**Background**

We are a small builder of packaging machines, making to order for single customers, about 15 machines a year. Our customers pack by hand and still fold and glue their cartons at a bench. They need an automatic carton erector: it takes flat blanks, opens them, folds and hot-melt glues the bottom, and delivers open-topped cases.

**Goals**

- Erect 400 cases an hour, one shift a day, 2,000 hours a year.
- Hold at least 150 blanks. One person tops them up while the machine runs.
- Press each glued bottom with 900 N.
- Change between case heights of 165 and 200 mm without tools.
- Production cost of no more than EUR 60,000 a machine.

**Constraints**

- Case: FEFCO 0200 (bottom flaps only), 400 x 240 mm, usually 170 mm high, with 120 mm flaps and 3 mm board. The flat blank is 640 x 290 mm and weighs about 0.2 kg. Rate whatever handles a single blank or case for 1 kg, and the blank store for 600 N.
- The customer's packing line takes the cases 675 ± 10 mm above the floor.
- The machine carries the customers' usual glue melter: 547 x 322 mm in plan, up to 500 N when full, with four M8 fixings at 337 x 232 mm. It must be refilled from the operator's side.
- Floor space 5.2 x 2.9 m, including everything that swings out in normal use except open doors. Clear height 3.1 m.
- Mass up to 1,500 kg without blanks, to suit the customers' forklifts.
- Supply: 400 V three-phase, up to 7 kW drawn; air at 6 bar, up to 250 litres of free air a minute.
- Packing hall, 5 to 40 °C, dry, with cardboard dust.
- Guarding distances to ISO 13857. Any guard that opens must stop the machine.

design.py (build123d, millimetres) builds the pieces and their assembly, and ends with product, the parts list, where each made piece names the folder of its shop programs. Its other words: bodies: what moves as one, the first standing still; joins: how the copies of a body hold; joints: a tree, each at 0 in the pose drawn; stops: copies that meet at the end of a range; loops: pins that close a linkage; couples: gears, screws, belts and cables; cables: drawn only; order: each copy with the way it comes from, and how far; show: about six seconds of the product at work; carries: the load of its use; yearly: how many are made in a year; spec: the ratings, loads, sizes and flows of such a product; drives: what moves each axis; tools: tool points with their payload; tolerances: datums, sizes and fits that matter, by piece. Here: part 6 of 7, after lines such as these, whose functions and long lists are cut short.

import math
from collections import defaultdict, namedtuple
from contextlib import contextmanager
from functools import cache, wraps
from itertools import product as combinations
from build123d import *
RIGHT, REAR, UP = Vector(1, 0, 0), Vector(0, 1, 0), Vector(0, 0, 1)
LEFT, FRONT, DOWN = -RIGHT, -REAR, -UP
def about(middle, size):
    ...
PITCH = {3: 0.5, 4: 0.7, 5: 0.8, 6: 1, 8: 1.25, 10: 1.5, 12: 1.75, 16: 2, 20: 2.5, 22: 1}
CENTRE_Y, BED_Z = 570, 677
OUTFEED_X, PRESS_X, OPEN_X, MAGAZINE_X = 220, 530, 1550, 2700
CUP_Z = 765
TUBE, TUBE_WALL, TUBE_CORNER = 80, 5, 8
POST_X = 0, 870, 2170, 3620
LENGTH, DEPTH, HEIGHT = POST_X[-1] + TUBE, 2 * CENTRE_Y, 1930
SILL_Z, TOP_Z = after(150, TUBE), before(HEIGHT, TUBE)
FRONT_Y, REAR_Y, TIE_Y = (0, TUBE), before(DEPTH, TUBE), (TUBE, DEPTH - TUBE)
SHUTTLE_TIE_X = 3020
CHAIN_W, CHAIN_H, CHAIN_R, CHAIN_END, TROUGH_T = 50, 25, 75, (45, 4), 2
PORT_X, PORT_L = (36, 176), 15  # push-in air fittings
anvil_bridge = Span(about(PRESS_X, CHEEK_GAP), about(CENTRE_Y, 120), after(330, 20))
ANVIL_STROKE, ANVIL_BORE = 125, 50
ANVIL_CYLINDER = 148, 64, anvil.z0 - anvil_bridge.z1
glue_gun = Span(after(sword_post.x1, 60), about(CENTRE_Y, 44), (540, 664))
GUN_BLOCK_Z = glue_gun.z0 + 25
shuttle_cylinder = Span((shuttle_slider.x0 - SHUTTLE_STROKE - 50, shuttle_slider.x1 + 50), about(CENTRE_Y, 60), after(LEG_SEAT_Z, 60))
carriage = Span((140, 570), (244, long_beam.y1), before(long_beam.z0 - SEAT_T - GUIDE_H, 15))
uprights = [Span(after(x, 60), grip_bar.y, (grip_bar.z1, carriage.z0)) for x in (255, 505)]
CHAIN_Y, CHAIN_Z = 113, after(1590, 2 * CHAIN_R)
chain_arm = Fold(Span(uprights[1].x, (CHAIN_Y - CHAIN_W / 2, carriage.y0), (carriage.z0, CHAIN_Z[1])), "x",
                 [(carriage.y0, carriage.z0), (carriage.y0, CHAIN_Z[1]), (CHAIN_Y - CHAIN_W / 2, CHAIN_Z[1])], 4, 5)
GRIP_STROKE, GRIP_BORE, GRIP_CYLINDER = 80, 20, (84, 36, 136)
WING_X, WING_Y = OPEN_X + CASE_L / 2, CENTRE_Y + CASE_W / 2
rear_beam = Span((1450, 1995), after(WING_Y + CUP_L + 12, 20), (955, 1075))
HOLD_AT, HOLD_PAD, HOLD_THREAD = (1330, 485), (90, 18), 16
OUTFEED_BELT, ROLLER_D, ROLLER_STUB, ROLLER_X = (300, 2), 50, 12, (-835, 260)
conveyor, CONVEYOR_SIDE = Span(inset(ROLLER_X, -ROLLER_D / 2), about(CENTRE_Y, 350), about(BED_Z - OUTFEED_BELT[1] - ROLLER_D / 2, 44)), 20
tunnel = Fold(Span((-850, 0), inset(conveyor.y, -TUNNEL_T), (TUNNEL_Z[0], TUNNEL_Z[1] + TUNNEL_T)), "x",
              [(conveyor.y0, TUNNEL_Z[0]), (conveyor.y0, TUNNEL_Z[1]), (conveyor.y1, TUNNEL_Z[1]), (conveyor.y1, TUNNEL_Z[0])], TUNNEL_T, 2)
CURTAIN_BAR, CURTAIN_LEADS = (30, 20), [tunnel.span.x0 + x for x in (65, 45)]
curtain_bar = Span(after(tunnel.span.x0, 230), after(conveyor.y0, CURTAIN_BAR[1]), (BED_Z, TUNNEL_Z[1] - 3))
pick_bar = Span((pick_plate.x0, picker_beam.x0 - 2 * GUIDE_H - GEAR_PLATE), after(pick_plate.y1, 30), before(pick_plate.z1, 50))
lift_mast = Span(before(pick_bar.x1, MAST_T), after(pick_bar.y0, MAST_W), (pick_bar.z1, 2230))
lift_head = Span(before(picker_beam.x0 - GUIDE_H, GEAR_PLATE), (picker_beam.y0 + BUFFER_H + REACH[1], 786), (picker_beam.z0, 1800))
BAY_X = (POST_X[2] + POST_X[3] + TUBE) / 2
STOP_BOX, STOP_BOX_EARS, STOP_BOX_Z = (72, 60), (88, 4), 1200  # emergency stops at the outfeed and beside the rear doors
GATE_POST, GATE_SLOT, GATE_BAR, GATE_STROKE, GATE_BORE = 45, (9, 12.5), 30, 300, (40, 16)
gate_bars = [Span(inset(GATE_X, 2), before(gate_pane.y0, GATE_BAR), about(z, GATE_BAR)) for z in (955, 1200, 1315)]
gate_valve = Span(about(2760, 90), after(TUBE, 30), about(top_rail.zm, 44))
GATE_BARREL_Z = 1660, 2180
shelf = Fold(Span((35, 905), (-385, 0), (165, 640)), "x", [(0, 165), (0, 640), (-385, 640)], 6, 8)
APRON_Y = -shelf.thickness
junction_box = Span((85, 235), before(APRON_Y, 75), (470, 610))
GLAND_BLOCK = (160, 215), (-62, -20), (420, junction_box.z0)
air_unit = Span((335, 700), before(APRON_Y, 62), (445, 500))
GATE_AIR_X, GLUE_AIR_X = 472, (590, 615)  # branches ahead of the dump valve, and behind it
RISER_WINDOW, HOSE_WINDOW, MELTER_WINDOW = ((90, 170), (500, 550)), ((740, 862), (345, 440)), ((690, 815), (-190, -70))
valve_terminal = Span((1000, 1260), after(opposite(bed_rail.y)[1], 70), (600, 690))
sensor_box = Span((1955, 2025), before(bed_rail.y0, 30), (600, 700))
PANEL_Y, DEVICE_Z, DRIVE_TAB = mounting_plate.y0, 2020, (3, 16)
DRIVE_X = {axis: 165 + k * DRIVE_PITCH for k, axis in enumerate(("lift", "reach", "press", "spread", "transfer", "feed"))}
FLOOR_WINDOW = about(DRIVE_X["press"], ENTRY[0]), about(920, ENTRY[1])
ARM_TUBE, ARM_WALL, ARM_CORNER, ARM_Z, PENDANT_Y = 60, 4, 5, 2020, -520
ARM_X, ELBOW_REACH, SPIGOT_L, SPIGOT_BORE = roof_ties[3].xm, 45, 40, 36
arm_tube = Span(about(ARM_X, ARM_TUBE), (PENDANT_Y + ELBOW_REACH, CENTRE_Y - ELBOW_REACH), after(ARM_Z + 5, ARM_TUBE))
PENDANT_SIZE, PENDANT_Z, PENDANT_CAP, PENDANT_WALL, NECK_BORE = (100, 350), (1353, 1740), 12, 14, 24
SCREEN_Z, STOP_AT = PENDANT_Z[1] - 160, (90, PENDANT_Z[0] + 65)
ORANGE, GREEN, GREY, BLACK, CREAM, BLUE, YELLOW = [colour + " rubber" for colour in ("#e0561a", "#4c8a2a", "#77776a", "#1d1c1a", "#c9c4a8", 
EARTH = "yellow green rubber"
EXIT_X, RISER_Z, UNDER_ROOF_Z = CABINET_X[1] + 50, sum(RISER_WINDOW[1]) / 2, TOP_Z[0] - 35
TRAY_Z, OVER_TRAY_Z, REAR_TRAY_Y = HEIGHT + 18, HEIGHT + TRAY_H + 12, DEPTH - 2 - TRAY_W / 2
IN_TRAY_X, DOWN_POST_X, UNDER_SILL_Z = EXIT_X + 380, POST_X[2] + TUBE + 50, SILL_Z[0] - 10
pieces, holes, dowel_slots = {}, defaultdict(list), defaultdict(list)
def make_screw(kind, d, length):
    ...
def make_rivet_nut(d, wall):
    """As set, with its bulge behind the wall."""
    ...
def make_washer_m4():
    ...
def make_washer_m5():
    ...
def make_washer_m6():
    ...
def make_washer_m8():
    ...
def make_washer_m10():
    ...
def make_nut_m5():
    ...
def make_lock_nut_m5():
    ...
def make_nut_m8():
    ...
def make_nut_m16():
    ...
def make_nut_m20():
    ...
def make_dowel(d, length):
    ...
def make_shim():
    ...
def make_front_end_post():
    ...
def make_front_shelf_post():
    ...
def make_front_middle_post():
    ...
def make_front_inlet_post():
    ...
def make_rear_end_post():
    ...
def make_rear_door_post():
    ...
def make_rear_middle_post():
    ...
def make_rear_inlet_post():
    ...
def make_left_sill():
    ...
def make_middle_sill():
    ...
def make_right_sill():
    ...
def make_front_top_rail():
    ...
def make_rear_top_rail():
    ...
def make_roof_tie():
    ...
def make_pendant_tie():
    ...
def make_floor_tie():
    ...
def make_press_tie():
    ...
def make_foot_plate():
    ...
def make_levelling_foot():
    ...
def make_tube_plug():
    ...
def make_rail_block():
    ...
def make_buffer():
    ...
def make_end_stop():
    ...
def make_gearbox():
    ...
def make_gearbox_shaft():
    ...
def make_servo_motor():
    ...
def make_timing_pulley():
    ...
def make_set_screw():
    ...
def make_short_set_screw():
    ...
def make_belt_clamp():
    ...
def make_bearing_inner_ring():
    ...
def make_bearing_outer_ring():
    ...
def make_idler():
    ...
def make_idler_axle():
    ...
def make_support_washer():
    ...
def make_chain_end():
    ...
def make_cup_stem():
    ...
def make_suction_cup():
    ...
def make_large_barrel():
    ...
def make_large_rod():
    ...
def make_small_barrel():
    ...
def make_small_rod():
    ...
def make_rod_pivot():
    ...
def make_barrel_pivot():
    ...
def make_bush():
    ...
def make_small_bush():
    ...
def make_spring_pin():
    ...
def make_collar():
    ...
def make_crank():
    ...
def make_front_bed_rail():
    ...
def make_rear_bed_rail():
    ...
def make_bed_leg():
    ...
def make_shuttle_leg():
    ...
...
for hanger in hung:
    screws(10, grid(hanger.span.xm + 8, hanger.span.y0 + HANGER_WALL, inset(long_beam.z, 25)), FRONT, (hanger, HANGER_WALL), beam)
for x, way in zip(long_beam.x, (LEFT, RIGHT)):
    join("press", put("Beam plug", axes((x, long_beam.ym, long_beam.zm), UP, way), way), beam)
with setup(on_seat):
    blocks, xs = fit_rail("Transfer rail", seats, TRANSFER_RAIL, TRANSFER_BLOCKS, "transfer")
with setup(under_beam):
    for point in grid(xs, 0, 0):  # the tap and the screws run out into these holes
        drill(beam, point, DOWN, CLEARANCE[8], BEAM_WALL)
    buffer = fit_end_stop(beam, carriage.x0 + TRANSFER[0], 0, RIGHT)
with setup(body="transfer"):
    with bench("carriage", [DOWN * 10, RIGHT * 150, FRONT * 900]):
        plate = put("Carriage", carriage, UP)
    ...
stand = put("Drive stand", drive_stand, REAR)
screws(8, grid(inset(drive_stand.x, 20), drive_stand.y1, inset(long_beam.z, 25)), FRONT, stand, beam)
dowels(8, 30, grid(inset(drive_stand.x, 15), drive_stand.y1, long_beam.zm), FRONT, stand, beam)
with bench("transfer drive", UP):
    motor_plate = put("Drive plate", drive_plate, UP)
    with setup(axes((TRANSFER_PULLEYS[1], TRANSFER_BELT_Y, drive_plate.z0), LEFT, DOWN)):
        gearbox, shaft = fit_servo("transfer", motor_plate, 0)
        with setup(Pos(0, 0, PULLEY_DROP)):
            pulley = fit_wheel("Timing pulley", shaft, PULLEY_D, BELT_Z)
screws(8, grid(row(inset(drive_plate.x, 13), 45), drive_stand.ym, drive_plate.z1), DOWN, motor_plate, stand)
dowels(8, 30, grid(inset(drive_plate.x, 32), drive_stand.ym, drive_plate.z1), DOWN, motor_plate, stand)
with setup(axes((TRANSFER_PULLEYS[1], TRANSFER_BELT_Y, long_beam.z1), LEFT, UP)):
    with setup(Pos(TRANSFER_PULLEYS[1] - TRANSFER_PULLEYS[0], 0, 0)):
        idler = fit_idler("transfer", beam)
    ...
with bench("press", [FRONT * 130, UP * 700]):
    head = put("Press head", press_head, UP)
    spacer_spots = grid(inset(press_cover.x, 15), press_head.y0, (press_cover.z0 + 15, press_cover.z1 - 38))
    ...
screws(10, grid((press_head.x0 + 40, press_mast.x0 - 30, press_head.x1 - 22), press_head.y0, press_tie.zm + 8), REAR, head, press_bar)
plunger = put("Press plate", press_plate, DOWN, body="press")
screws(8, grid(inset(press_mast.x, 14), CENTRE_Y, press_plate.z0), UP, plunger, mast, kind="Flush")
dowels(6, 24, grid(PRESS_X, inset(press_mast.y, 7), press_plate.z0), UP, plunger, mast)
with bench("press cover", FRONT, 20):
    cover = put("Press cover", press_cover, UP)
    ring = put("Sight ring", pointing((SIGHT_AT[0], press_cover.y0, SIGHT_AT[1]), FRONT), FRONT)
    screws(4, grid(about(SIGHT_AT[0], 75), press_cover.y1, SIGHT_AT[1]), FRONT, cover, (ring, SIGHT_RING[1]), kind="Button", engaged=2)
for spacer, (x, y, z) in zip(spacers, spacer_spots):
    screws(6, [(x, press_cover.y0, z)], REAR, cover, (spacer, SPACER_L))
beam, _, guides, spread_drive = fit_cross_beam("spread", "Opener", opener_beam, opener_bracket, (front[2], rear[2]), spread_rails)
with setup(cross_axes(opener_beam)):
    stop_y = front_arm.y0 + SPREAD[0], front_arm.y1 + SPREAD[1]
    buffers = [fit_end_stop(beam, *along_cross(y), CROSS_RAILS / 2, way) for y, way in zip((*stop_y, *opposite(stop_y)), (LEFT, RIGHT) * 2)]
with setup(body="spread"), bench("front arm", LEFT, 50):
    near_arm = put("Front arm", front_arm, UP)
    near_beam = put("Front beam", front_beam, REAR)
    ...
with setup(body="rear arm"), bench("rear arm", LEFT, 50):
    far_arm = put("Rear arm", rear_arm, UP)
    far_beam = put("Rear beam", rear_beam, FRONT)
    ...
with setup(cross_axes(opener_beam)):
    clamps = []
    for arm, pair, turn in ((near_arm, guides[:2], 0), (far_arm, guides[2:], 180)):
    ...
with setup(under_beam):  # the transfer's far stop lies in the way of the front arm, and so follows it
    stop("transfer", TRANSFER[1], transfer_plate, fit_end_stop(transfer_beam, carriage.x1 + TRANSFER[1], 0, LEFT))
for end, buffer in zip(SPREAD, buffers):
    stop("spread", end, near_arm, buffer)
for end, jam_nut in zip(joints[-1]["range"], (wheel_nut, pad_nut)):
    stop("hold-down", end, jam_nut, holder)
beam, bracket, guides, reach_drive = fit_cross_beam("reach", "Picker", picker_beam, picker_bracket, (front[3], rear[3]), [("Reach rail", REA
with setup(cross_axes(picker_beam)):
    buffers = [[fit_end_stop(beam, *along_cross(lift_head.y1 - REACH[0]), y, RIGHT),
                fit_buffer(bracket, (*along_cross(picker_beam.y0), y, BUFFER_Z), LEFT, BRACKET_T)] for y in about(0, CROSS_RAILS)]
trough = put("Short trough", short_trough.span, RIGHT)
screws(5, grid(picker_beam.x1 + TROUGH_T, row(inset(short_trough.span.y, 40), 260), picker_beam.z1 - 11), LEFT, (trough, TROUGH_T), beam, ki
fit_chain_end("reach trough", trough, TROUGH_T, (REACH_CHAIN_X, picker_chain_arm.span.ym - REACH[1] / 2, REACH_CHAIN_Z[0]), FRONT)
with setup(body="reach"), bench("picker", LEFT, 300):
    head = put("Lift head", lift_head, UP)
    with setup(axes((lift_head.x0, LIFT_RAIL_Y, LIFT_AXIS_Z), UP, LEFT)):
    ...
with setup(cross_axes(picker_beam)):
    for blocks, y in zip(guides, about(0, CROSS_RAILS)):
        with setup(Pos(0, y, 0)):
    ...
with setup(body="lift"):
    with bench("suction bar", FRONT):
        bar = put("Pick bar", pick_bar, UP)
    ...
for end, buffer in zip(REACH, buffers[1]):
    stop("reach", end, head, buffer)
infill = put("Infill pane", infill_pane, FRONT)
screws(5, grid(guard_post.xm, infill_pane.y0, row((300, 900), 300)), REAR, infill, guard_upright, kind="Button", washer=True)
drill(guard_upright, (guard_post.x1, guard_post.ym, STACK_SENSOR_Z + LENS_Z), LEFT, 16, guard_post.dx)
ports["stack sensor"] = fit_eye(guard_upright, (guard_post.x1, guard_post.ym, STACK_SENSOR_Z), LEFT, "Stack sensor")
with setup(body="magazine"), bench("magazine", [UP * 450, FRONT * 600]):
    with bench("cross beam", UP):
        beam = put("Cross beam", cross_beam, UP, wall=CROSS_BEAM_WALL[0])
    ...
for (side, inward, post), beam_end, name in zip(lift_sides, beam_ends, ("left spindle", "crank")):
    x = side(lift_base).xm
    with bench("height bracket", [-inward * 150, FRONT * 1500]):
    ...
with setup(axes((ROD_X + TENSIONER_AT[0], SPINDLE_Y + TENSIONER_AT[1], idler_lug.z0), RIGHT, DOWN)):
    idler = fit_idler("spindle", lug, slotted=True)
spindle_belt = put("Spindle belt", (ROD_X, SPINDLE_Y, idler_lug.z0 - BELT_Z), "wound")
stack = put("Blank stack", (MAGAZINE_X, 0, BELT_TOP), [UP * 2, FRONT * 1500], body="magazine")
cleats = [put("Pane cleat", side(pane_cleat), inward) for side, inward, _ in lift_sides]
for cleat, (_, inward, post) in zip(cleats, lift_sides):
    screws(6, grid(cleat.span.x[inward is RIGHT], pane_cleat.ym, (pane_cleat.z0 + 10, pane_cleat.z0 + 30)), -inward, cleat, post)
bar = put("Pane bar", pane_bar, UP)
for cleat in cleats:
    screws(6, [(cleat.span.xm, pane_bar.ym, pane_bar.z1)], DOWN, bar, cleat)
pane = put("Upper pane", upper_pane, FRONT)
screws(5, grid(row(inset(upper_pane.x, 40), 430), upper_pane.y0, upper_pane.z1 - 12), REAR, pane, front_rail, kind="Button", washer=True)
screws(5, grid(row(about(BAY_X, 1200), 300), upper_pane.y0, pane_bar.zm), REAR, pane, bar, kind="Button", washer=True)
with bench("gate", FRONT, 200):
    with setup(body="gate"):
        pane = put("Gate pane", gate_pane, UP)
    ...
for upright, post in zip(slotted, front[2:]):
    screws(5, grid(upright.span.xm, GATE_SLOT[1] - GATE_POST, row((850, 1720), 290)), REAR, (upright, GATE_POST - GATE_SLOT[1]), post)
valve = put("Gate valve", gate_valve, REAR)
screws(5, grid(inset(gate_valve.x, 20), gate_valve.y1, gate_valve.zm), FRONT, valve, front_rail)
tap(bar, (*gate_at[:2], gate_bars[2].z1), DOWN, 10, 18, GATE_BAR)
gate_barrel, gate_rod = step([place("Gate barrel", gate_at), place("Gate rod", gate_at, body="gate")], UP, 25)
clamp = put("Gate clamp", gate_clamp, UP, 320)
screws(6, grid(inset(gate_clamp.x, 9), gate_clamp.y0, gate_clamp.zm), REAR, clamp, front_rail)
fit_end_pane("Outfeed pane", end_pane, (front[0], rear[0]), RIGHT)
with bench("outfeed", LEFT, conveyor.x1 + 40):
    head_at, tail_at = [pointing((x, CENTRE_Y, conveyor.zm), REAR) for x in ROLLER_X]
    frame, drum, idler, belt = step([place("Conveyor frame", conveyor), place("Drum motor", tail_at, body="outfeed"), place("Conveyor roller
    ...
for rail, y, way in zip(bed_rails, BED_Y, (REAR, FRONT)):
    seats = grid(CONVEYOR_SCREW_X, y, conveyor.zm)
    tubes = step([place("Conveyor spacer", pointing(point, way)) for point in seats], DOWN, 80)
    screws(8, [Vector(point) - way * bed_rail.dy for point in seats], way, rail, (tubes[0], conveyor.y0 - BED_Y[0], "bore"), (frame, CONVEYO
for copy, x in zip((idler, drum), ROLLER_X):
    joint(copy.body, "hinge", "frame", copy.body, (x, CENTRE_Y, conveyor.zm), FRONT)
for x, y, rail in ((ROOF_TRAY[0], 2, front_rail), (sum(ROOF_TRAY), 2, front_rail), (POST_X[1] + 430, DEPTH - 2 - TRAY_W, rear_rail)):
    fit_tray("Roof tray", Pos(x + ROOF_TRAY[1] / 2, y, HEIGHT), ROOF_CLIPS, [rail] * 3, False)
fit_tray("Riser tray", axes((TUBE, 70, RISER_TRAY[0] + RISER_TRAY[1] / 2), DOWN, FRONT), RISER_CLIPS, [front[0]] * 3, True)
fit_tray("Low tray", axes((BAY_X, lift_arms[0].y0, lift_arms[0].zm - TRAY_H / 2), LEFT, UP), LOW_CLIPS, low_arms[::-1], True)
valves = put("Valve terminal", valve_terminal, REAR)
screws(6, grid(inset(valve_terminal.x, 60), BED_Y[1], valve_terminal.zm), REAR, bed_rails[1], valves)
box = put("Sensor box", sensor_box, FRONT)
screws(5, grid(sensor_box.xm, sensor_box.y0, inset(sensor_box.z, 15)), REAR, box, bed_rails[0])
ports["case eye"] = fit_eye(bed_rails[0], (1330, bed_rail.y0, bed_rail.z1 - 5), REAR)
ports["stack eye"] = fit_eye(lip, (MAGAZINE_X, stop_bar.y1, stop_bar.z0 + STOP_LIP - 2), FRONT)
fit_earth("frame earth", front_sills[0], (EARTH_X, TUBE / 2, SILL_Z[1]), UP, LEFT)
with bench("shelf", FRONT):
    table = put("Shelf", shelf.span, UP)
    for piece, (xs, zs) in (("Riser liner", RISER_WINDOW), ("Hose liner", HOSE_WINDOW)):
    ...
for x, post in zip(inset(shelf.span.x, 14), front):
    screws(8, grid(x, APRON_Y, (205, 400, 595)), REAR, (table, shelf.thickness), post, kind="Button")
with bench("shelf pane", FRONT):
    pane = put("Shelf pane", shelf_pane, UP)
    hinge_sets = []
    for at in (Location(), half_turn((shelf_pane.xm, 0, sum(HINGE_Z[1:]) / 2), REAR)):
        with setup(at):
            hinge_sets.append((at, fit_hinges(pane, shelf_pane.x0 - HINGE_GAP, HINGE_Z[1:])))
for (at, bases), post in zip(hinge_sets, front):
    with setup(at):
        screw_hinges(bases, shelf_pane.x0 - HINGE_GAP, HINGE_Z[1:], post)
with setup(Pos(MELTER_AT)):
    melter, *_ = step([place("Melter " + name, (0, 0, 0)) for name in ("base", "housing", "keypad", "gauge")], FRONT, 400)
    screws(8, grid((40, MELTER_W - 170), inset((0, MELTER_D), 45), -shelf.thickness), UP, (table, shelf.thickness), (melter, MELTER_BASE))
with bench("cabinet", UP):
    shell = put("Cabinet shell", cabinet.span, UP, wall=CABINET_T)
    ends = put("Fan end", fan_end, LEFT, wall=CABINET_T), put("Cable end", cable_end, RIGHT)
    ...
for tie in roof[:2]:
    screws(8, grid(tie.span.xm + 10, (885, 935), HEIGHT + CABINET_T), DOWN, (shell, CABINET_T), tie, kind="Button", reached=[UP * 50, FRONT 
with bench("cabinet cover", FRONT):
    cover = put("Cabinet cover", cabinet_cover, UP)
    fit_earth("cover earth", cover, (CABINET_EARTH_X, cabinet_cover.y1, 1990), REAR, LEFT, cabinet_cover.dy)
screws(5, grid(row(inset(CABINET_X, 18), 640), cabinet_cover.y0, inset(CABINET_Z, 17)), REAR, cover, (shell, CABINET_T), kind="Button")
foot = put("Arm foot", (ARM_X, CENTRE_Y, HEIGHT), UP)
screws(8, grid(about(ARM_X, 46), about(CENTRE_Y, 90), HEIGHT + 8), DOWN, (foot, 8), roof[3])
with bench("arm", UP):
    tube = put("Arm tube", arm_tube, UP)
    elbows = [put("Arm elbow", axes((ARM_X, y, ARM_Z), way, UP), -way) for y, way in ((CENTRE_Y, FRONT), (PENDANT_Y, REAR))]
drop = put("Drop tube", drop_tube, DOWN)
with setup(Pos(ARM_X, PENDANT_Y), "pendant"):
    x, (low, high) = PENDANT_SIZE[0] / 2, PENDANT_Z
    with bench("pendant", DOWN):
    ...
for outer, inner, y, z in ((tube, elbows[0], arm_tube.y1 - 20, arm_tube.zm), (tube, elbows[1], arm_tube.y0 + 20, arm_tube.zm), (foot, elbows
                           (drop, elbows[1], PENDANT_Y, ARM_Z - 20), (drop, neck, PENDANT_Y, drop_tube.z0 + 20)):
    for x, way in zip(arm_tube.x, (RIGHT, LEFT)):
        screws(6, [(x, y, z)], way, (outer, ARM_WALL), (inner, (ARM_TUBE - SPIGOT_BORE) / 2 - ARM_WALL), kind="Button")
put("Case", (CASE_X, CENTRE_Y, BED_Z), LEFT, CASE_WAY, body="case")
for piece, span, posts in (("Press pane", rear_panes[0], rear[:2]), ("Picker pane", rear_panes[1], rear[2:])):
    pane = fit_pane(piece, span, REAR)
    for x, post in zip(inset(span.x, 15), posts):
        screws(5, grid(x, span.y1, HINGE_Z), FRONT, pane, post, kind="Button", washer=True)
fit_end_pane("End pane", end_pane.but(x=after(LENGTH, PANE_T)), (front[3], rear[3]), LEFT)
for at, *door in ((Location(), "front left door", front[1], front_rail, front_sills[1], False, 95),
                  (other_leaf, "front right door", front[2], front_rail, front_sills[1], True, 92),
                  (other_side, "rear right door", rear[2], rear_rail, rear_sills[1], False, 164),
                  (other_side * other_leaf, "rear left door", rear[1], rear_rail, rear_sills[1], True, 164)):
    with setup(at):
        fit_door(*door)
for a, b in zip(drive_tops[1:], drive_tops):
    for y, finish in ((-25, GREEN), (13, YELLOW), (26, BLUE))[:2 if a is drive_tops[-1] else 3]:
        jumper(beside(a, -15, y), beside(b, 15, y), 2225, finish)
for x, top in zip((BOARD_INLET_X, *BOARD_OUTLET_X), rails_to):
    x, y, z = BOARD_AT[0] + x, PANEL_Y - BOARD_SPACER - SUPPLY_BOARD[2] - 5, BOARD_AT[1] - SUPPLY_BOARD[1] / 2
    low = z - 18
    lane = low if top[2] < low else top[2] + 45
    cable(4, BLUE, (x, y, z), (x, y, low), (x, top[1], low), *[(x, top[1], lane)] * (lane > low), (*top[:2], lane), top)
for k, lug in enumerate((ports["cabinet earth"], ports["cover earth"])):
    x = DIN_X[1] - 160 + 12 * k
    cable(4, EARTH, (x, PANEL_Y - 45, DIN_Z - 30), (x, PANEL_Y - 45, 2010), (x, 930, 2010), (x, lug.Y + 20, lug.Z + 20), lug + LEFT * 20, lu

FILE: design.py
# Motor and encoder cables
for k, (d, finish) in enumerate(((10, ORANGE), (8, GREEN))):
    x, y, z = port = ports["press"][k]
    lane_y = FLOOR_WINDOW[1][0] + 16 + 18 * k
    cable(d, finish, (DRIVE_X["press"], lane_y, DEVICE_Z), (DRIVE_X["press"], lane_y, z + 80), (x, lane_y, z - 90), (x, y, z - 90), port, bend=7)
    x, y, z = port = ports["transfer"][k]
    cable(d, finish, *from_drive("transfer", 6 + k), (x, y + 260, HEIGHT), (x, y + 130, z), port, bend=9)
    x, y, z = port = ports["spread"][k]
    tie_y, tie_z = TUBE - 7, CHAIN_Z[0] + 56 - 12 * k  # tied along the front of the trough
    over_chain_z = TOP_Z[0] - 15  # tied under the top rail, where they cross the transfer's energy chain
    cable(d, finish, *from_drive("spread", 2 + k), (EXIT_X + 30 + 12 * k, 130, OVER_TRAY_Z), (EXIT_X - 30 + 12 * k, 130, over_chain_z),
          (EXIT_X - 130 + 12 * k, 55, over_chain_z), (EXIT_X - 130 + 12 * k, 55, 1730),
          (EXIT_X + 60, tie_y, tie_z), (x - 10, tie_y, tie_z), (x, tie_y, 1555 - 12 * k), (x, 420, 1520 - 12 * k), (x, y, z + 120), port, bend=9)
    x, y, z = port = ports["reach"][k]
    tray_y = REAR_TRAY_Y + 10 - 12 * k
    along_tray = [(EXIT_X + 120, tray_y - 55, OVER_TRAY_Z), (EXIT_X + 240, tray_y, OVER_TRAY_Z), (IN_TRAY_X, tray_y, TRAY_Z), (3300, tray_y, TRAY_Z)]
    cable(d, finish, *from_drive("reach", k), *along_tray, (3480, 1010, TRAY_Z + 20), (x - 50, 980, z + 120), (x - 5, y, z + 90), port, bend=7)
    x, y, z = port = ports["lift"][k]
    fixed, *bend, moving = chain_way("reach", FRONT, 16 - 32 * k)
    tray_y = REAR_TRAY_Y - 14 - 12 * k
    cable(d, finish, *from_drive("lift", 4 + k), (EXIT_X + 120, tray_y - 55, OVER_TRAY_Z), (EXIT_X + 240, tray_y, OVER_TRAY_Z), (IN_TRAY_X, tray_y, TRAY_Z), (3300, tray_y, TRAY_Z),
          (3560, 1020, TRAY_Z + 20), (3600, 1020, 1790), (fixed.X, 1010, fixed.Z), *bend,
          "reach", moving, (moving.X, 890, moving.Z), (x + 10, 890, moving.Z), (x, 890, z), port, bend=7)

# Down the riser to the junction box: the melter's signals, mains, the melter's supply, the dump valve, the line's network
for k, (d, finish) in enumerate(((11, GREY), (14, ORANGE), (12, ORANGE), (8, GREY), (7, GREEN))):
    x, tray_y = RISER_WINDOW[0][0] + 11 + 14 * k, 20 + 13 * k
    cable(d, finish, *to_front_tray(from_terminals(5 + k), tray_y), (EXIT_X - 200, tray_y, TRAY_Z + 4), (x + 230, tray_y, TRAY_Z + 4), (x + 100, tray_y, OVER_TRAY_Z),
          (x, 160, OVER_TRAY_Z), (x, 160, UNDER_ROOF_Z), (x, 50, UNDER_ROOF_Z), (x, 50, RISER_Z), (x, APRON_Y, RISER_Z))
x, z = RISER_WINDOW[0][1] - 10, RISER_WINDOW[1][0] + 10
lug = ports["frame earth"]
cable(4, EARTH, (x, APRON_Y, z), (x, 14, z), (x + 40, 14, z), (x + 40, lug.Y, lug.Z + 20), lug + LEFT * 20, lug)
lug = ports["shelf earth"]
cable(4, EARTH, (x, APRON_Y, lug.Z), (x, 14, lug.Z), lug + Vector(-40, 5, 0), lug)

# Pendant, door switches, stack sensor, the other emergency stops, and the gate's switches
screen_x, stop_y = ARM_X + PENDANT_SIZE[0] / 2, PENDANT_Y + STOP_AT[0]
cable(8, BLACK, *along_front_tray(from_terminals(0), 72, ARM_X), (ARM_X, 320, TRAY_Z + 6), (ARM_X, CENTRE_Y, TRAY_Z + 6),
      (ARM_X, CENTRE_Y, arm_tube.zm), (ARM_X, PENDANT_Y, arm_tube.zm),
      "pendant", (ARM_X, PENDANT_Y, PENDANT_Z[1]), (ARM_X, PENDANT_Y, SCREEN_Z), (screen_x, PENDANT_Y, SCREEN_Z), bend=4)
cable(4, GREY, "pendant", (screen_x, stop_y, SCREEN_Z), (ARM_X - 15, stop_y, SCREEN_Z), (ARM_X - 15, stop_y, STOP_AT[1]), (ARM_X + 20, stop_y, STOP_AT[1]))
for side, tray_y, start in (("front", 24, to_front_tray(from_terminals(4), 24)), ("rear", DEPTH - 24, from_terminals(4))):
    left, right = ports[side + " left door"], ports[side + " right door"]
    cable(4, GREY, *start, (left.X, tray_y, OVER_TRAY_Z), (left.X, tray_y, TRAY_Z - 2), (left.X, left.Y, TRAY_Z - 2), left)
    cable(4, GREY, left + RIGHT * 10, left + Vector(10, 0, 22), right + UP * 22, right)
    low_left, low_right = ports[side + " left door foot"], ports[side + " right door foot"]
    x, inside_y, post_y = POST_X[1] + TUBE + 8, *[y if side == "front" else DEPTH - y for y in (TUBE + 15, 50)]
    cable(4, GREY, low_left + RIGHT * 10, low_left + Vector(10, 0, -22), low_right + DOWN * 22, low_right)
    cable(4, GREY, low_left, (low_left.X, low_left.Y, UNDER_SILL_Z), (low_left.X - 60, inside_y, UNDER_SILL_Z), (x + 20, inside_y, UNDER_SILL_Z), (x + 20, inside_y, 270), (x, post_y, 330),
          (x, post_y, UNDER_ROOF_Z), (x + 20, inside_y, UNDER_ROOF_Z), (left.X - 80, inside_y, UNDER_ROOF_Z), (left.X - 80, inside_y, OVER_TRAY_Z),
          (left.X - 10, left.Y, OVER_TRAY_Z), left + LEFT * 10)
start, end = ports["stack sensor"], ports["front right door foot"] + RIGHT * 10
cable(4, GREY, start, (start.X, start.Y, 290), (start.X, TUBE + 15, 270), (SHUTTLE_TIE_X - 40, TUBE + 15, 270), (SHUTTLE_TIE_X - 40, TUBE + 15, UNDER_SILL_Z - 30),
      (POST_X[2] - 60, TUBE + 15, UNDER_SILL_Z - 30), (end.X, end.Y, UNDER_SILL_Z), end)
start, end = ports["Outfeed pane"], ports["front left door"] + LEFT * 14
# The light curtain: its near bar on the emergency stop's box, and its far bar on the near one, over the tunnel
(x, over_x), y, z, over_z = CURTAIN_LEADS, conveyor.y0 - 20, curtain_bar.zm, tunnel.span.z1 + 10
cable(4, GREY, (x, conveyor.y0, z), (x, y, z), (start.X, y, z), (start.X, start.Y, z), (start.X, start.Y, start.Z - STOP_BOX[0] / 2))
cable(4, GREY, (over_x, conveyor.y0, z), (over_x, y, z), (over_x, y, over_z), (over_x, conveyor.y1 + 20, over_z), (over_x, conveyor.y1 + 20, z), (over_x, conveyor.y1, z))
cable(4, GREY, start, (30, start.Y, start.Z), (30, TUBE + 8, start.Z + 120), (30, TUBE + 8, UNDER_ROOF_Z), (200, TUBE + 15, UNDER_ROOF_Z), (200, TUBE + 15, OVER_TRAY_Z + 20),
      (420, 8, OVER_TRAY_Z + 5), (end.X, end.Y, OVER_TRAY_Z + 5), end)
start, end = ports["Picker pane"], ports["rear right door"] + RIGHT * 10
cable(4, GREY, start, (start.X, DEPTH - 20, start.Z), (start.X, DEPTH - 20, UNDER_ROOF_Z), (start.X, REAR_Y[0] - 15, UNDER_ROOF_Z), (start.X, REAR_Y[0] - 15, OVER_TRAY_Z),
      (start.X - 150, DEPTH - 8, OVER_TRAY_Z), (end.X, end.Y, OVER_TRAY_Z), end)
door, y, z = ports["front right door"] + RIGHT * 10, gate_bars[2].ym, GATE_BARREL_Z[1] - 130
cable(5, GREY, door, (door.X, door.Y, OVER_TRAY_Z), (door.X + 60, 30, OVER_TRAY_Z), (door.X + 160, 30, TRAY_Z + 14), (BAY_X - 200, 30, TRAY_Z + 14),
      (BAY_X - 100, y, z), (BAY_X - GATE_BORE[0] / 2 - 3, y, z))

# Feed motor, sensor box with its two eyes, the valves' fieldbus, and the outfeed's drum motor
x = DOWN_POST_X
cable(10, GREY, *along_front_tray(from_terminals(1), 60, x), (x, 130, 1000), (x - 30, 260, 760), (x - 10, 260, UNDER_SILL_Z - 15), (x - 10, -339, UNDER_SILL_Z - 15),
      (x - 10, -339, 270), (x - 110, -339, 270),
      "magazine", (x - 160, -480, 300), (x - 160, -530, 560), (x - 160, -530, 690), (x - 98, -530, 690))
x, box_at = POST_X[2] - 20, (sensor_box.xm, sensor_box.ym)
cable(18, BLACK, *along_front_tray(from_terminals(2), 42, x), (x, 165, 1700), (x, 165, 270), (x - 200, 260, 300), (*box_at, 480), (*box_at, sensor_box.z0), bend=4)
eye = ports["case eye"]
cable(5, CREAM, eye, eye + DOWN * 60, (1470, 270, 470), (1700, 270, 560), (1880, sensor_box.ym, 675), (sensor_box.x0, sensor_box.ym, 675), bend=24)
eye = ports["stack eye"]
cable(5, GREY, (sensor_box.x1, sensor_box.ym, 625), (2150, 290, 625), (2320, 290, 420),
      "magazine", (2520, 280, 300), (eye.X, 280, 420), (eye.X, 280, 620), (eye.X, eye.Y, 620), eye)
node = valve_terminal.x0, valve_terminal.ym, valve_terminal.zm
cable(9, GREEN, *from_terminals(3), (EXIT_X + 136, 1000, 1780), (965, 1040, 1780), (965, 1040, 760), beside(node, -60), node)
x, y, z = ROLLER_X[1], valve_terminal.y0 + 15, valve_terminal.z0 + 15
cable(6, GREY, (valve_terminal.x0, y, z), (x, y, z), (x, y, 560), (x, conveyor.y1 + 35, 560), (x, conveyor.y1 + 35, conveyor.zm), (x, conveyor.y1, conveyor.zm))

# Under the shelf: the melter's supply and signals, the air's way in and out, and the heated hose, the lead and the air to the gun
for k, d in enumerate((12, 9)):
    x, y, loop_x = GLAND_BLOCK[0][0] + 14 + 28 * k, -32 - 16 * k, 885 - 20 * k
    cable(d, GREY, (x, y, GLAND_BLOCK[2][0]), (x, y, 235 + 25 * k), (600, y - 50, 225 + 14 * k), (loop_x, y - 50, 250 + 14 * k), (loop_x, y - 50, 480),
          (loop_x - 95, y - 60, 540), (loop_x - 95, y - 60, shelf.span.z1), bend=9)
cable(6, GREY, (junction_box.x1, air_unit.ym, air_unit.z1 - 15), (air_unit.x0, air_unit.ym, air_unit.z1 - 15))
cable(14, BLACK, (air_unit.x0 + 18, air_unit.ym, 405), (air_unit.x0 + 18, air_unit.ym, 340), (220, -120, 190), (60, -80, 150), bend=9)
cable(12, BLUE, (air_unit.x1, air_unit.ym, air_unit.zm), (760, air_unit.ym - 30, air_unit.zm), (770, -90, 375), (770, 220, 375),
      (900, 280, 280), (900, 960, 280), (1040, 960, 620), (1040, valve_terminal.y1, 620))
x = glue_gun.xm + 12
cable(22, BLACK, (725, -150, shelf.span.z1), (725, -170, 400), (825, -80, 400), (825, 200, 400), (860, 300, 300),
      (x, 300, 300), (x, CENTRE_Y, 300), (x, CENTRE_Y, glue_gun.z0 - 10))
cable(7, GREY, (745, -100, shelf.span.z1), (745, -100, 410), (790, -50, 410), (790, 230, 410), (880, 280, 330),
      (x - 24, 280, 330), (x - 24, CENTRE_Y - 12, 330), (x - 24, CENTRE_Y - 12, GUN_BLOCK_Z))
y, z = air_unit.ym, air_unit.z0 - PORT_L
cable(8, CREAM, (GLUE_AIR_X[0], y, z), (GLUE_AIR_X[0], y, 280), (705, -110, 280), (705, -110, shelf.span.z1))
cable(6, BLUE, (GLUE_AIR_X[1], y, z), (GLUE_AIR_X[1], y, 385), (GLUE_AIR_X[1] + 10, -85, 360), (750, -85, 360), (750, 240, 360), (870, 325, 330),
      (x - 24, 325, 345), (x - 24, CENTRE_Y + 12, 345), (x - 24, CENTRE_Y + 12, GUN_BLOCK_Z))

# The gate's own air goes up the shelf post to its valve; a working and a pilot tube go on to the cylinder
x, valve_y = POST_X[1] - 8, gate_valve.ym
cable(8, BLUE, (GATE_AIR_X, y, z), (GATE_AIR_X, y, 390), (GATE_AIR_X + 10, -100, 390), (x - 12, -100, 428), (x - 12, 22, 428), (x, 22, 520), (x, 22, UNDER_ROOF_Z + 20),
      (x, valve_y, UNDER_ROOF_Z + 20), (gate_valve.x0 + 12, valve_y, UNDER_ROOF_Z + 20), (gate_valve.x0 + 12, valve_y, gate_valve.z0))
cable(5, GREY, *up_rear_post(3, 1130), (1130, valve_y + 15, UNDER_ROOF_Z), (gate_valve.x0 + 30, valve_y + 15, UNDER_ROOF_Z), (gate_valve.x0 + 30, valve_y, gate_valve.z0))
for k, d in enumerate((8, 4)):
    x, y, z = gate_valve.x1 - 12 - 20 * k, gate_bars[2].ym, GATE_BARREL_Z[0] + 60 - 22 * k
    cable(d, CREAM, (x, valve_y, gate_valve.z1), (x, valve_y, OVER_TRAY_Z + 10), (BAY_X - 70 - 12 * k, y, OVER_TRAY_Z + 10), (BAY_X - 70 - 12 * k, y, z), (BAY_X - GATE_BORE[0] / 2 - 3, y, z))

# Air to both ends of the cylinders under the bed
for k in range(2):
    for outlet, axis, run_x, low in ((k, "rear paddle", 420 + 12 * k, 300 + 10 * k), (2 + k, "front paddle", 640 + 12 * k, 280 + 10 * k)):
        x, y, z = port = ports[axis][k]
        cable(8, BLUE, *from_valves(outlet, low), (run_x, valve_terminal.ym, low), (run_x, y, low), (run_x, y, z), port)
    z = anvil_bridge.z1 + 30 + ANVIL_STROKE * k
    cable(8, BLUE, *from_valves(4 + k, z), (PRESS_X, valve_terminal.ym, z), (PRESS_X, CENTRE_Y + ANVIL_CYLINDER[1] / 2, z))
    for outlet, axis, run_y in ((6 + k, "leading sickle", 460 + 12 * k), (8 + k, "trailing sickle", 680 + 12 * k)):
        (x, y, z), start = ports[axis][k], from_valves(outlet, 330 - 10 * k)
        outlet_x, _, low = start[-1]
        cable(8, BLUE, *start, (outlet_x, run_y, low), (x, run_y, low), (x, run_y, z), (x, y, z))
    x, z = shuttle_cylinder.x0 + 16 + 18 * k, shuttle_cylinder.z0 + 22 + 20 * k
    cable(8, BLUE, *from_valves(10 + k, z), (x, valve_terminal.ym, z), (x, CENTRE_Y + 32, z))

# The two energy chains. Their links are drawn as two round strands, with the bend where it lies at the far end of the stroke
for axis, way in (("transfer", RIGHT), ("reach", FRONT)):
    for aside in about(0, CHAIN_W - CHAIN_H):
        *lying, moving = chain_way(axis, way, aside)
        cable(CHAIN_H, BLACK, *lying, axis, moving + way * 10, moving, bend=3)

# Conduits with the air, vacuum and switch leads of what moves: through the chains, and in short free loops to the pick bar and the rear arm
fixed, *bend, moving = chain_way("transfer", RIGHT, 0)
x, y, z = uprights[0].x0 - 55, carriage.y0 - 22, grip_at.position.Z
cable(18, BLACK, *up_rear_post(1, 1070), (1070, 150, UNDER_ROOF_Z), (POST_X[1] - 25, 150, UNDER_ROOF_Z), (POST_X[1] - 25, 50, UNDER_ROOF_Z), (POST_X[1] - 25, 50, 1680),
      (POST_X[1] - 90, CHAIN_Y, fixed.Z), *bend,
      "transfer", moving, (chain_arm.span.x0 - 70, CHAIN_Y, moving.Z), (chain_arm.span.x0 - 70, y, 1590), (x, y, 1590), (x, y, 1450), (x + 72, 276, 1340), (x + 72, 276, z + 80),
      (x + 130, 240, z), (OUTFEED_X + GRIP_CYLINDER[0] / 2, 240, z))
fixed, *bend, moving = chain_way("reach", FRONT, 0)
x = lift_mast.xm
cable(18, BLACK, *up_rear_post(2, 1100)[:-1], (1100, 1030, UNDER_ROOF_Z), (3560, 1030, UNDER_ROOF_Z), (fixed.X, 1030, 1730), (fixed.X, 940, fixed.Z), *bend,
      "reach", moving, (moving.X, 920, moving.Z), (x, 920, moving.Z), (x, 850, lift_head.z0), "lift", (x, 850, 820), (x, pick_bar.ym, 820), (x, pick_bar.ym, pick_bar.z0))
arm_end = Vector(rear_beam.x0 + 30, rear_beam.y1, 1000)
cable(18, BLACK, (1200, valve_terminal.ym, valve_terminal.z1), (1200, valve_terminal.ym, 900), "rear arm", (1250, 950, 1250), arm_end + REAR * 130, arm_end)
behind_beam = arm_end + RIGHT * 20, arm_end + Vector(20, 30, 0)
for x, y, z in ports["wing"]:
    cable(8, BLUE, "rear arm", *behind_beam, (x + 150, rear_beam.y1 + 25, 1030), (x + 150, rear_beam.y1 + 25, z + 70),
          "wing barrel", (x + 75, y + 50, z + 80), (x, y, z + 70), (x, y, z))

# Vacuum: from each conduit's end to the first cup, and on from cup to cup
x, z = OUTFEED_X + GRIP_CYLINDER[0] / 2, grip_at.position.Z
outlet = from_valves(12, 270)
# The wing's tube is looped through its axis, above the tallest case, so that the swing doesn't pull it
(loop_in, loop_out), loop_y, loop_z = about(WING_X, 60), rear_beam.y1 + 25, rear_beam.z0 - 8
wing_loop = (loop_in, loop_y, loop_z), (loop_in, WING_Y, loop_z), "wing", (loop_out, WING_Y, loop_z), (loop_out, loop_y, loop_z)
for cups, feed in ((grip_cups[::-1], ["transfer", (x, 205, z), (x + 90, 205, z), "grip", (x + 130, 220, CUP_Z + 30)]),
                   (opener_cups, ["rear arm", *behind_beam]),
                   (wing_cups, ["rear arm", *behind_beam, *wing_loop]),
                   (parting_cups[::-1], [*outlet, (outlet[-1][0], 250, 270), (1800, 250, 270), (1800, 250, 720), "spread", (1860, 220, 800), (1930, 270, CUP_Z)]),
                   (pick_cups[::-1], ["lift", (lift_mast.x0, pick_bar.y1, pick_bar.zm), (lift_mast.x0 - 20, pick_bar.y1 + 25, pick_bar.zm), (3000, pick_bar.y1 + 25, pick_bar.zm)])):
    stems = [[(cup.at * Pos(0, 0, z)).position for z in (-22, -55)] for cup in cups]
    cable(6, CREAM, *feed, *stems[0][::-1])
    for a, b in zip(stems, stems[1:]):
        cable(6, CREAM, cups[0].body, *a, *b[::-1])

# The tapped holes of bought units, and those in which a spindle or a foot turns
for piece, entry in pieces.items():
    tapped = [hole for hole in holes[piece] if hole.tap and ("bought" in entry or hole.tap >= HOLD_THREAD)]
    if tapped:
        entry["threads"] = entry.get("threads", []) + [
            {"male": False, "d": h.tap, "pitch": PITCH[h.tap], "from": h.at, "to": numbers(Vector(h.at) + Vector(h.along) * h.tap_depth)} for h in tapped]

if __name__ == "__main__":
    assembly = Compound(children=[
        places["Front end post"][0] * make_front_end_post(),  # Front end post-1
        *[at * make_left_sill() for at in places["Left sill"]],  # Left sill
        places["Front shelf post"][0] * make_front_shelf_post(),  # Front shelf post-1
        *[at * make_middle_sill() for at in places["Middle sill"]],  # Middle sill
        places["Front middle post"][0] * make_front_middle_post(),  # Front middle post-1
        *[at * make_right_sill() for at in places["Right sill"]],  # Right sill
        places["Front inlet post"][0] * make_front_inlet_post(),  # Front inlet post-1
        *[at * make_floor_tie() for at in places["Floor tie"]],  # Floor tie
        places["Rear end post"][0] * make_rear_end_post(),  # Rear end post-1
        places["Rear door post"][0] * make_rear_door_post(),  # Rear door post-1
        places["Rear middle post"][0] * make_rear_middle_post(),  # Rear middle post-1
        places["Rear inlet post"][0] * make_rear_inlet_post(),  # Rear inlet post-1
        places["Front top rail"][0] * make_front_top_rail(),  # Front top rail-1
        places["Rear top rail"][0] * make_rear_top_rail(),  # Rear top rail-1
        *[at * make_roof_tie() for at in places["Roof tie"]],  # Roof tie
        places["Pendant tie"][0] * make_pendant_tie(),  # Pendant tie-1
        places["Press tie"][0] * make_press_tie(),  # Press tie-1
        places["Guard post"][0] * make_guard_post(),  # Guard post-1
        *[at * make_foot_plate() for at in places["Foot plate"]],  # Foot plate
        *[at * make_levelling_foot() for at in places["Levelling foot"]],  # Levelling foot
        *[at * make_nut_m20() for at in places["Nut m20"]],  # Nut m20
        *[at * make_tube_plug() for at in places["Tube plug"]],  # Tube plug
        *[at * make_bed_leg() for at in places["Bed leg"]],  # Bed leg
        *[at * make_shim() for at in places["Shim"]],  # Shim
        *[at * make_rivet_nut(10, 5) for at in places["Rivet nut M10x5"]],  # Rivet nut M10x5
        places["Shuttle leg"][0] * make_shuttle_leg(),  # Shuttle leg-1
        places["Front bed rail"][0] * make_front_bed_rail(),  # Front bed rail-1
        places["Rear bed rail"][0] * make_rear_bed_rail(),  # Rear bed rail-1
        *[at * make_press_cheek() for at in places["Press cheek"]],  # Press cheek
        *[at * make_bush() for at in places["Bush"]],  # Bush
        places["Anvil bridge"][0] * make_anvil_bridge(),  # Anvil bridge-1
        *[at * make_folder_shaft() for at in places["Folder shaft"]],  # Folder shaft
        *[at * make_paddle_arm() for at in places["Paddle arm"]],  # Paddle arm
        *[at * make_spring_pin() for at in places["Spring pin"]],  # Spring pin
        *[at * make_paddle() for at in places["Paddle"]],  # Paddle
        *[at * make_dowel(6, 24) for at in places["Dowel 6x24"]],  # Dowel 6x24
        *[at * make_large_barrel() for at in places["Large barrel"]],  # Large barrel
        *[at * make_large_rod() for at in places["Large rod"]],  # Large rod
        *[at * make_washer_m10() for at in places["Washer m10"]],  # Washer m10
        *[at * make_barrel_pivot() for at in places["Barrel pivot"]],  # Barrel pivot
        *[at * make_rod_pivot() for at in places["Rod pivot"]],  # Rod pivot
        places["Anvil cylinder"][0] * make_anvil_cylinder(),  # Anvil cylinder-1
        places["Anvil yoke"][0] * make_anvil_yoke(),  # Anvil yoke-1
        places["Anvil"][0] * make_anvil(),  # Anvil-1
        *[at * make_dowel(6, 30) for at in places["Dowel 6x30"]],  # Dowel 6x30
        *[at * make_sickle_cheek() for at in places["Sickle cheek"]],  # Sickle cheek
        *[at * make_sickle() for at in places["Sickle"]],  # Sickle
        *[at * make_crank() for at in places["Crank"]],  # Crank
        *[at * make_collar() for at in places["Collar"]],  # Collar
        *[at * make_small_barrel() for at in places["Small barrel"]],  # Small barrel
        *[at * make_small_rod() for at in places["Small rod"]],  # Small rod
        places["Sword post"][0] * make_sword_post(),  # Sword post-1
        places["Glue gun"][0] * make_glue_gun(),  # Glue gun-1
        places["Gun jacket"][0] * make_gun_jacket(),  # Gun jacket-1
        places["Sword"][0] * make_sword(),  # Sword-1
        *[at * make_dowel(6, 16) for at in places["Dowel 6x16"]],  # Dowel 6x16
        *[at * make_plough() for at in places["Plough"]],  # Plough
        *[at * make_plough_stay() for at in places["Plough stay"]],  # Plough stay
        places["Shuttle cylinder"][0] * make_shuttle_cylinder(),  # Shuttle cylinder-1
        places["Shuttle slider"][0] * make_shuttle_slider(),  # Shuttle slider-1
        places["Shuttle spine"][0] * make_shuttle_spine(),  # Shuttle spine-1
        *[at * make_dowel(6, 20) for at in places["Dowel 6x20"]],  # Dowel 6x20
        *[at * make_shuttle_cheek() for at in places["Shuttle cheek"]],  # Shuttle cheek
        places["Long trough"][0] * make_long_trough(),  # Long trough-1
        *[at * make_rivet_nut(6, 5) for at in places["Rivet nut M6x5"]],  # Rivet nut M6x5
        *[at * make_chain_end() for at in places["Chain end"]],  # Chain end
        *[at * make_nut_m5() for at in places["Nut m5"]],  # Nut m5
        *[at * make_hanger() for at in places["Hanger"]],  # Hanger
        *[at * make_rivet_nut(8, 5) for at in places["Rivet nut M8x5"]],  # Rivet nut M8x5
        places["Long beam"][0] * make_long_beam(),  # Long beam-1
        *[at * make_rail_seat() for at in places["Rail seat"]],  # Rail seat
        *[at * make_rivet_nut(10, 6) for at in places["Rivet nut M10x6"]],  # Rivet nut M10x6
        *[at * make_beam_plug() for at in places["Beam plug"]],  # Beam plug
        places["Transfer rail"][0] * make_transfer_rail(),  # Transfer rail-1
        *[at * make_rail_block() for at in places["Rail block"]],  # Rail block
        *[at * make_end_stop() for at in places["End stop"]],  # End stop
        *[at * make_buffer() for at in places["Buffer"]],  # Buffer
        *[at * make_rivet_nut(8, 6) for at in places["Rivet nut M8x6"]],  # Rivet nut M8x6
        places["Carriage"][0] * make_carriage(),  # Carriage-1
        *[at * make_upright() for at in places["Upright"]],  # Upright
        places["Grip bar"][0] * make_grip_bar(),  # Grip bar-1
        places["Grip mount"][0] * make_grip_mount(),  # Grip mount-1
        places["Grip cylinder"][0] * make_grip_cylinder(),  # Grip cylinder-1
        places["Grip yoke"][0] * make_grip_yoke(),  # Grip yoke-1
        places["Grip plate"][0] * make_grip_plate(),  # Grip plate-1
        *[at * make_cup_stem() for at in places["Cup stem"]],  # Cup stem
        *[at * make_suction_cup() for at in places["Suction cup"]],  # Suction cup
        *[at * make_finger() for at in places["Finger"]],  # Finger
        places["Chain arm"][0] * make_chain_arm(),  # Chain arm-1
        places["Drive stand"][0] * make_drive_stand(),  # Drive stand-1
        *[at * make_dowel(8, 30) for at in places["Dowel 8x30"]],  # Dowel 8x30
        places["Drive plate"][0] * make_drive_plate(),  # Drive plate-1
        *[at * make_gearbox() for at in places["Gearbox"]],  # Gearbox
        *[at * make_servo_motor() for at in places["Servo motor"]],  # Servo motor
        *[at * make_gearbox_shaft() for at in places["Gearbox shaft"]],  # Gearbox shaft
        *[at * make_timing_pulley() for at in places["Timing pulley"]],  # Timing pulley
        *[at * make_set_screw() for at in places["Set screw"]],  # Set screw
        *[at * make_idler() for at in places["Idler"]],  # Idler
        *[at * make_bearing_inner_ring() for at in places["Bearing inner ring"]],  # Bearing inner ring
        *[at * make_bearing_outer_ring() for at in places["Bearing outer ring"]],  # Bearing outer ring
        *[at * make_idler_axle() for at in places["Idler axle"]],  # Idler axle
        *[at * make_support_washer() for at in places["Support washer"]],  # Support washer
        places["Belt link"][0] * make_belt_link(),  # Belt link-1
        *[at * make_belt_clamp() for at in places["Belt clamp"]],  # Belt clamp
        places["Transfer belt"][0] * make_transfer_belt(),  # Transfer belt-1
        places["Press head"][0] * make_press_head(),  # Press head-1
        *[at * make_cover_spacer() for at in places["Cover spacer"]],  # Cover spacer
        *[at * make_pinion() for at in places["Pinion"]],  # Pinion
        places["Press mast"][0] * make_press_mast(),  # Press mast-1
        places["Press rail"][0] * make_press_rail(),  # Press rail-1
        places["Press rack"][0] * make_press_rack(),  # Press rack-1
        places["Press plate"][0] * make_press_plate(),  # Press plate-1
        places["Press cover"][0] * make_press_cover(),  # Press cover-1
        places["Sight ring"][0] * make_sight_ring(),  # Sight ring-1
        places["Opener beam"][0] * make_opener_beam(),  # Opener beam-1
        *[at * make_spread_rail() for at in places["Spread rail"]],  # Spread rail
        *[at * make_opener_bracket() for at in places["Opener bracket"]],  # Opener bracket
        places["Front arm"][0] * make_front_arm(),  # Front arm-1
        places["Front beam"][0] * make_front_beam(),  # Front beam-1
        places["Counter plate"][0] * make_counter_plate(),  # Counter plate-1
        places["Parting plate"][0] * make_parting_plate(),  # Parting plate-1
        places["Hold bracket"][0] * make_hold_bracket(),  # Hold bracket-1
        places["Hold spindle"][0] * make_hold_spindle(),  # Hold spindle-1
        *[at * make_nut_m16() for at in places["Nut m16"]],  # Nut m16
        places["Hold pad"][0] * make_hold_pad(),  # Hold pad-1
        places["Handwheel"][0] * make_handwheel(),  # Handwheel-1
        places["Lock knob"][0] * make_lock_knob(),  # Lock knob-1
        places["Rear arm"][0] * make_rear_arm(),  # Rear arm-1
        places["Rear beam"][0] * make_rear_beam(),  # Rear beam-1
        places["Suction plate"][0] * make_suction_plate(),  # Suction plate-1
        places["Wing lug"][0] * make_wing_lug(),  # Wing lug-1
        places["Wing housing"][0] * make_wing_housing(),  # Wing housing-1
        places["Wing shaft"][0] * make_wing_shaft(),  # Wing shaft-1
        places["Wing arm"][0] * make_wing_arm(),  # Wing arm-1
        places["Wing plate"][0] * make_wing_plate(),  # Wing plate-1
        *[at * make_cross_belt() for at in places["Cross belt"]],  # Cross belt
        places["Picker beam"][0] * make_picker_beam(),  # Picker beam-1
        *[at * make_reach_rail() for at in places["Reach rail"]],  # Reach rail
        *[at * make_picker_bracket() for at in places["Picker bracket"]],  # Picker bracket
        places["Short trough"][0] * make_short_trough(),  # Short trough-1
        places["Lift head"][0] * make_lift_head(),  # Lift head-1
        places["Lift mast"][0] * make_lift_mast(),  # Lift mast-1
        places["Lift rail"][0] * make_lift_rail(),  # Lift rail-1
        places["Lift rack"][0] * make_lift_rack(),  # Lift rack-1
        places["Picker chain arm"][0] * make_picker_chain_arm(),  # Picker chain arm-1
        places["Pick bar"][0] * make_pick_bar(),  # Pick bar-1
        places["Pick gusset"][0] * make_pick_gusset(),  # Pick gusset-1
        places["Pick plate"][0] * make_pick_plate(),  # Pick plate-1
        places["Infill pane"][0] * make_infill_pane(),  # Infill pane-1
        *[at * make_washer_m5() for at in places["Washer m5"]],  # Washer m5
        places["Stack sensor"][0] * make_stack_sensor(),  # Stack sensor-1
        places["Cross beam"][0] * make_cross_beam(),  # Cross beam-1
        *[at * make_cross_end() for at in places["Cross end"]],  # Cross end
        *[at * make_rail_lug() for at in places["Rail lug"]],  # Rail lug
        places["Near rail"][0] * make_near_rail(),  # Near rail-1
        *[at * make_wear_strip() for at in places["Wear strip"]],  # Wear strip
        *[at * make_side_guide() for at in places["Side guide"]],  # Side guide
        *[at * make_tail_drum() for at in places["Tail drum"]],  # Tail drum
        *[at * make_tail_axle() for at in places["Tail axle"]],  # Tail axle
        *[at * make_fork() for at in places["Fork"]],  # Fork
        places["Far rail"][0] * make_far_rail(),  # Far rail-1
        places["Skirt"][0] * make_skirt(),  # Skirt-1
        places["Skirt pane"][0] * make_skirt_pane(),  # Skirt pane-1
        *[at * make_lock_nut_m5() for at in places["Lock nut m5"]],  # Lock nut m5
        *[at * make_rivet_nut(6, 4) for at in places["Rivet nut M6x4"]],  # Rivet nut M6x4
        places["Head shaft"][0] * make_head_shaft(),  # Head shaft-1
        *[at * make_key() for at in places["Key"]],  # Key
        *[at * make_head_drum() for at in places["Head drum"]],  # Head drum
        places["Stop bar"][0] * make_stop_bar(),  # Stop bar-1
        *[at * make_head_cheek() for at in places["Head cheek"]],  # Head cheek
        *[at * make_flange_housing() for at in places["Flange housing"]],  # Flange housing
        *[at * make_flange_insert() for at in places["Flange insert"]],  # Flange insert
        *[at * make_short_set_screw() for at in places["Short set screw"]],  # Short set screw
        places["Worm spacer"][0] * make_worm_spacer(),  # Worm spacer-1
        places["Worm plate"][0] * make_worm_plate(),  # Worm plate-1
        places["Worm gearbox"][0] * make_worm_gearbox(),  # Worm gearbox-1
        places["Worm shaft"][0] * make_worm_shaft(),  # Worm shaft-1
        places["Worm motor"][0] * make_worm_motor(),  # Worm motor-1
        places["Feed belt"][0] * make_feed_belt(),  # Feed belt-1
        *[at * make_guard_spacer() for at in places["Guard spacer"]],  # Guard spacer
        places["Belt guard"][0] * make_belt_guard(),  # Belt guard-1
        places["Guard wing"][0] * make_guard_wing(),  # Guard wing-1
        *[at * make_magazine_belt() for at in places["Magazine belt"]],  # Magazine belt
        *[at * make_lift_base() for at in places["Lift base"]],  # Lift base
        *[at * make_lift_arm() for at in places["Lift arm"]],  # Lift arm
        *[at * make_top_arm() for at in places["Top arm"]],  # Top arm
        places["Idler lug"][0] * make_idler_lug(),  # Idler lug-1
        *[at * make_small_bush() for at in places["Small bush"]],  # Small bush
        *[at * make_low_slide() for at in places["Low slide"]],  # Low slide
        *[at * make_high_slide() for at in places["High slide"]],  # High slide
        *[at * make_spindle_nut() for at in places["Spindle nut"]],  # Spindle nut
        *[at * make_guide_rod() for at in places["Guide rod"]],  # Guide rod
        *[at * make_spindle() for at in places["Spindle"]],  # Spindle
        places["Spindle collar"][0] * make_spindle_collar(),  # Spindle collar-1
        places["Hand crank"][0] * make_hand_crank(),  # Hand crank-1
        *[at * make_washer_m8() for at in places["Washer m8"]],  # Washer m8
        places["Nut m8"][0] * make_nut_m8(),  # Nut m8-1
        places["Spindle belt"][0] * make_spindle_belt(),  # Spindle belt-1
        places["Blank stack"][0] * make_blank_stack(),  # Blank stack-1
        *[at * make_pane_cleat() for at in places["Pane cleat"]],  # Pane cleat
        places["Pane bar"][0] * make_pane_bar(),  # Pane bar-1
        places["Upper pane"][0] * make_upper_pane(),  # Upper pane-1
        places["Gate pane"][0] * make_gate_pane(),  # Gate pane-1
        *[at * make_gate_bar() for at in places["Gate bar"]],  # Gate bar
        places["Gate top bar"][0] * make_gate_top_bar(),  # Gate top bar-1
        places["Gauge blade"][0] * make_gauge_blade(),  # Gauge blade-1
        *[at * make_washer_m6() for at in places["Washer m6"]],  # Washer m6
        *[at * make_hood_arm() for at in places["Hood arm"]],  # Hood arm
        *[at * make_pane_sleeve() for at in places["Pane sleeve"]],  # Pane sleeve
        places["Hood pane"][0] * make_hood_pane(),  # Hood pane-1
        places["Hood bar"][0] * make_hood_bar(),  # Hood bar-1
        *[at * make_gate_post() for at in places["Gate post"]],  # Gate post
        places["Gate valve"][0] * make_gate_valve(),  # Gate valve-1
        places["Gate barrel"][0] * make_gate_barrel(),  # Gate barrel-1
        places["Gate rod"][0] * make_gate_rod(),  # Gate rod-1
        places["Gate clamp"][0] * make_gate_clamp(),  # Gate clamp-1
        places["Outfeed pane"][0] * make_outfeed_pane(),  # Outfeed pane-1
        *[at * make_stop_box() for at in places["Stop box"]],  # Stop box
        *[at * make_stop_button() for at in places["Stop button"]],  # Stop button
        places["Conveyor frame"][0] * make_conveyor_frame(),  # Conveyor frame-1
        places["Drum motor"][0] * make_drum_motor(),  # Drum motor-1
        places["Conveyor roller"][0] * make_conveyor_roller(),  # Conveyor roller-1
        places["Conveyor belt"][0] * make_conveyor_belt(),  # Conveyor belt-1
        places["Tunnel"][0] * make_tunnel(),  # Tunnel-1
        *[at * make_curtain_bar() for at in places["Curtain bar"]],  # Curtain bar
        *[at * make_conveyor_spacer() for at in places["Conveyor spacer"]],  # Conveyor spacer
        *[at * make_roof_tray() for at in places["Roof tray"]],  # Roof tray
        places["Riser tray"][0] * make_riser_tray(),  # Riser tray-1
        places["Low tray"][0] * make_low_tray(),  # Low tray-1
        places["Valve terminal"][0] * make_valve_terminal(),  # Valve terminal-1
        places["Sensor box"][0] * make_sensor_box(),  # Sensor box-1
        *[at * make_photo_eye() for at in places["Photo eye"]],  # Photo eye
        *[at * make_earth_lug() for at in places["Earth lug"]],  # Earth lug
        places["Shelf"][0] * make_shelf(),  # Shelf-1
        places["Riser liner"][0] * make_riser_liner(),  # Riser liner-1
        places["Hose liner"][0] * make_hose_liner(),  # Hose liner-1
        places["Melter liner"][0] * make_melter_liner(),  # Melter liner-1
        places["Junction box"][0] * make_junction_box(),  # Junction box-1
        places["Air unit"][0] * make_air_unit(),  # Air unit-1
        places["Filter bowl"][0] * make_filter_bowl(),  # Filter bowl-1
        places["Shelf pane"][0] * make_shelf_pane(),  # Shelf pane-1
        *[at * make_hinge_base() for at in places["Hinge base"]],  # Hinge base
        *[at * make_hinge_leaf() for at in places["Hinge leaf"]],  # Hinge leaf
        places["Melter base"][0] * make_melter_base(),  # Melter base-1
        places["Melter housing"][0] * make_melter_housing(),  # Melter housing-1
        places["Melter keypad"][0] * make_melter_keypad(),  # Melter keypad-1
        places["Melter gauge"][0] * make_melter_gauge(),  # Melter gauge-1
        places["Cabinet shell"][0] * make_cabinet_shell(),  # Cabinet shell-1
        places["Fan end"][0] * make_fan_end(),  # Fan end-1
        places["Cable end"][0] * make_cable_end(),  # Cable end-1
        *[at * make_grommet() for at in places["Grommet"]],  # Grommet
        places["Filter fan"][0] * make_filter_fan(),  # Filter fan-1
        places["Mounting plate"][0] * make_mounting_plate(),  # Mounting plate-1
        places["Top hat rail"][0] * make_top_hat_rail(),  # Top hat rail-1
        *[at * make_breaker() for at in places["Breaker"]],  # Breaker
        *[at * make_contactor() for at in places["Contactor"]],  # Contactor
        places["Power supply"][0] * make_power_supply(),  # Power supply-1
        places["Safety relay"][0] * make_safety_relay(),  # Safety relay-1
        places["Controller"][0] * make_controller(),  # Controller-1
        places["Terminal row"][0] * make_terminal_row(),  # Terminal row-1
        *[at * make_servo_drive() for at in places["Servo drive"]],  # Servo drive
        places["Inverter"][0] * make_inverter(),  # Inverter-1
        *[at * make_board_spacer() for at in places["Board spacer"]],  # Board spacer
        places["Supply board"][0] * make_supply_board(),  # Supply board-1
        places["Cabinet cover"][0] * make_cabinet_cover(),  # Cabinet cover-1
        *[at * make_rivet_nut(5, 2.5) for at in places["Rivet nut M5x2.5"]],  # Rivet nut M5x2.5
        places["Arm foot"][0] * make_arm_foot(),  # Arm foot-1
        places["Arm tube"][0] * make_arm_tube(),  # Arm tube-1
        *[at * make_arm_elbow() for at in places["Arm elbow"]],  # Arm elbow
        places["Drop tube"][0] * make_drop_tube(),  # Drop tube-1
        places["Pendant housing"][0] * make_pendant_housing(),  # Pendant housing-1
        *[at * make_pendant_cap() for at in places["Pendant cap"]],  # Pendant cap
        places["Pendant neck"][0] * make_pendant_neck(),  # Pendant neck-1
        places["Pendant swivel"][0] * make_pendant_swivel(),  # Pendant swivel-1
        places["Touch panel"][0] * make_touch_panel(),  # Touch panel-1
        places["Case"][0] * make_case(),  # Case-1
        places["Press pane"][0] * make_press_pane(),  # Press pane-1
        places["Picker pane"][0] * make_picker_pane(),  # Picker pane-1
        places["End pane"][0] * make_end_pane(),  # End pane-1
        *[at * make_door_switch() for at in places["Door switch"]],  # Door switch
        *[at * make_door_leaf() for at in places["Door leaf"]],  # Door leaf
        *[at * make_door_handle() for at in places["Door handle"]],  # Door handle
        *[at * make_door_catch() for at in places["Door catch"]],  # Door catch
        *[at * make_washer_m4() for at in places["Washer m4"]],  # Washer m4
        *[at * make_screw("Button", 4, 6) for at in places["Button screw M4x6"]],  # Button screw M4x6
        *[at * make_screw("Button", 4, 12) for at in places["Button screw M4x12"]],  # Button screw M4x12
        *[at * make_screw("Button", 4, 16) for at in places["Button screw M4x16"]],  # Button screw M4x16
        *[at * make_screw("Button", 5, 8) for at in places["Button screw M5x8"]],  # Button screw M5x8
        *[at * make_screw("Button", 5, 10) for at in places["Button screw M5x10"]],  # Button screw M5x10
        *[at * make_screw("Button", 5, 16) for at in places["Button screw M5x16"]],  # Button screw M5x16
        *[at * make_screw("Button", 5, 20) for at in places["Button screw M5x20"]],  # Button screw M5x20
        *[at * make_screw("Button", 5, 25) for at in places["Button screw M5x25"]],  # Button screw M5x25
        *[at * make_screw("Button", 6, 10) for at in places["Button screw M6x10"]],  # Button screw M6x10
        *[at * make_screw("Button", 6, 12) for at in places["Button screw M6x12"]],  # Button screw M6x12
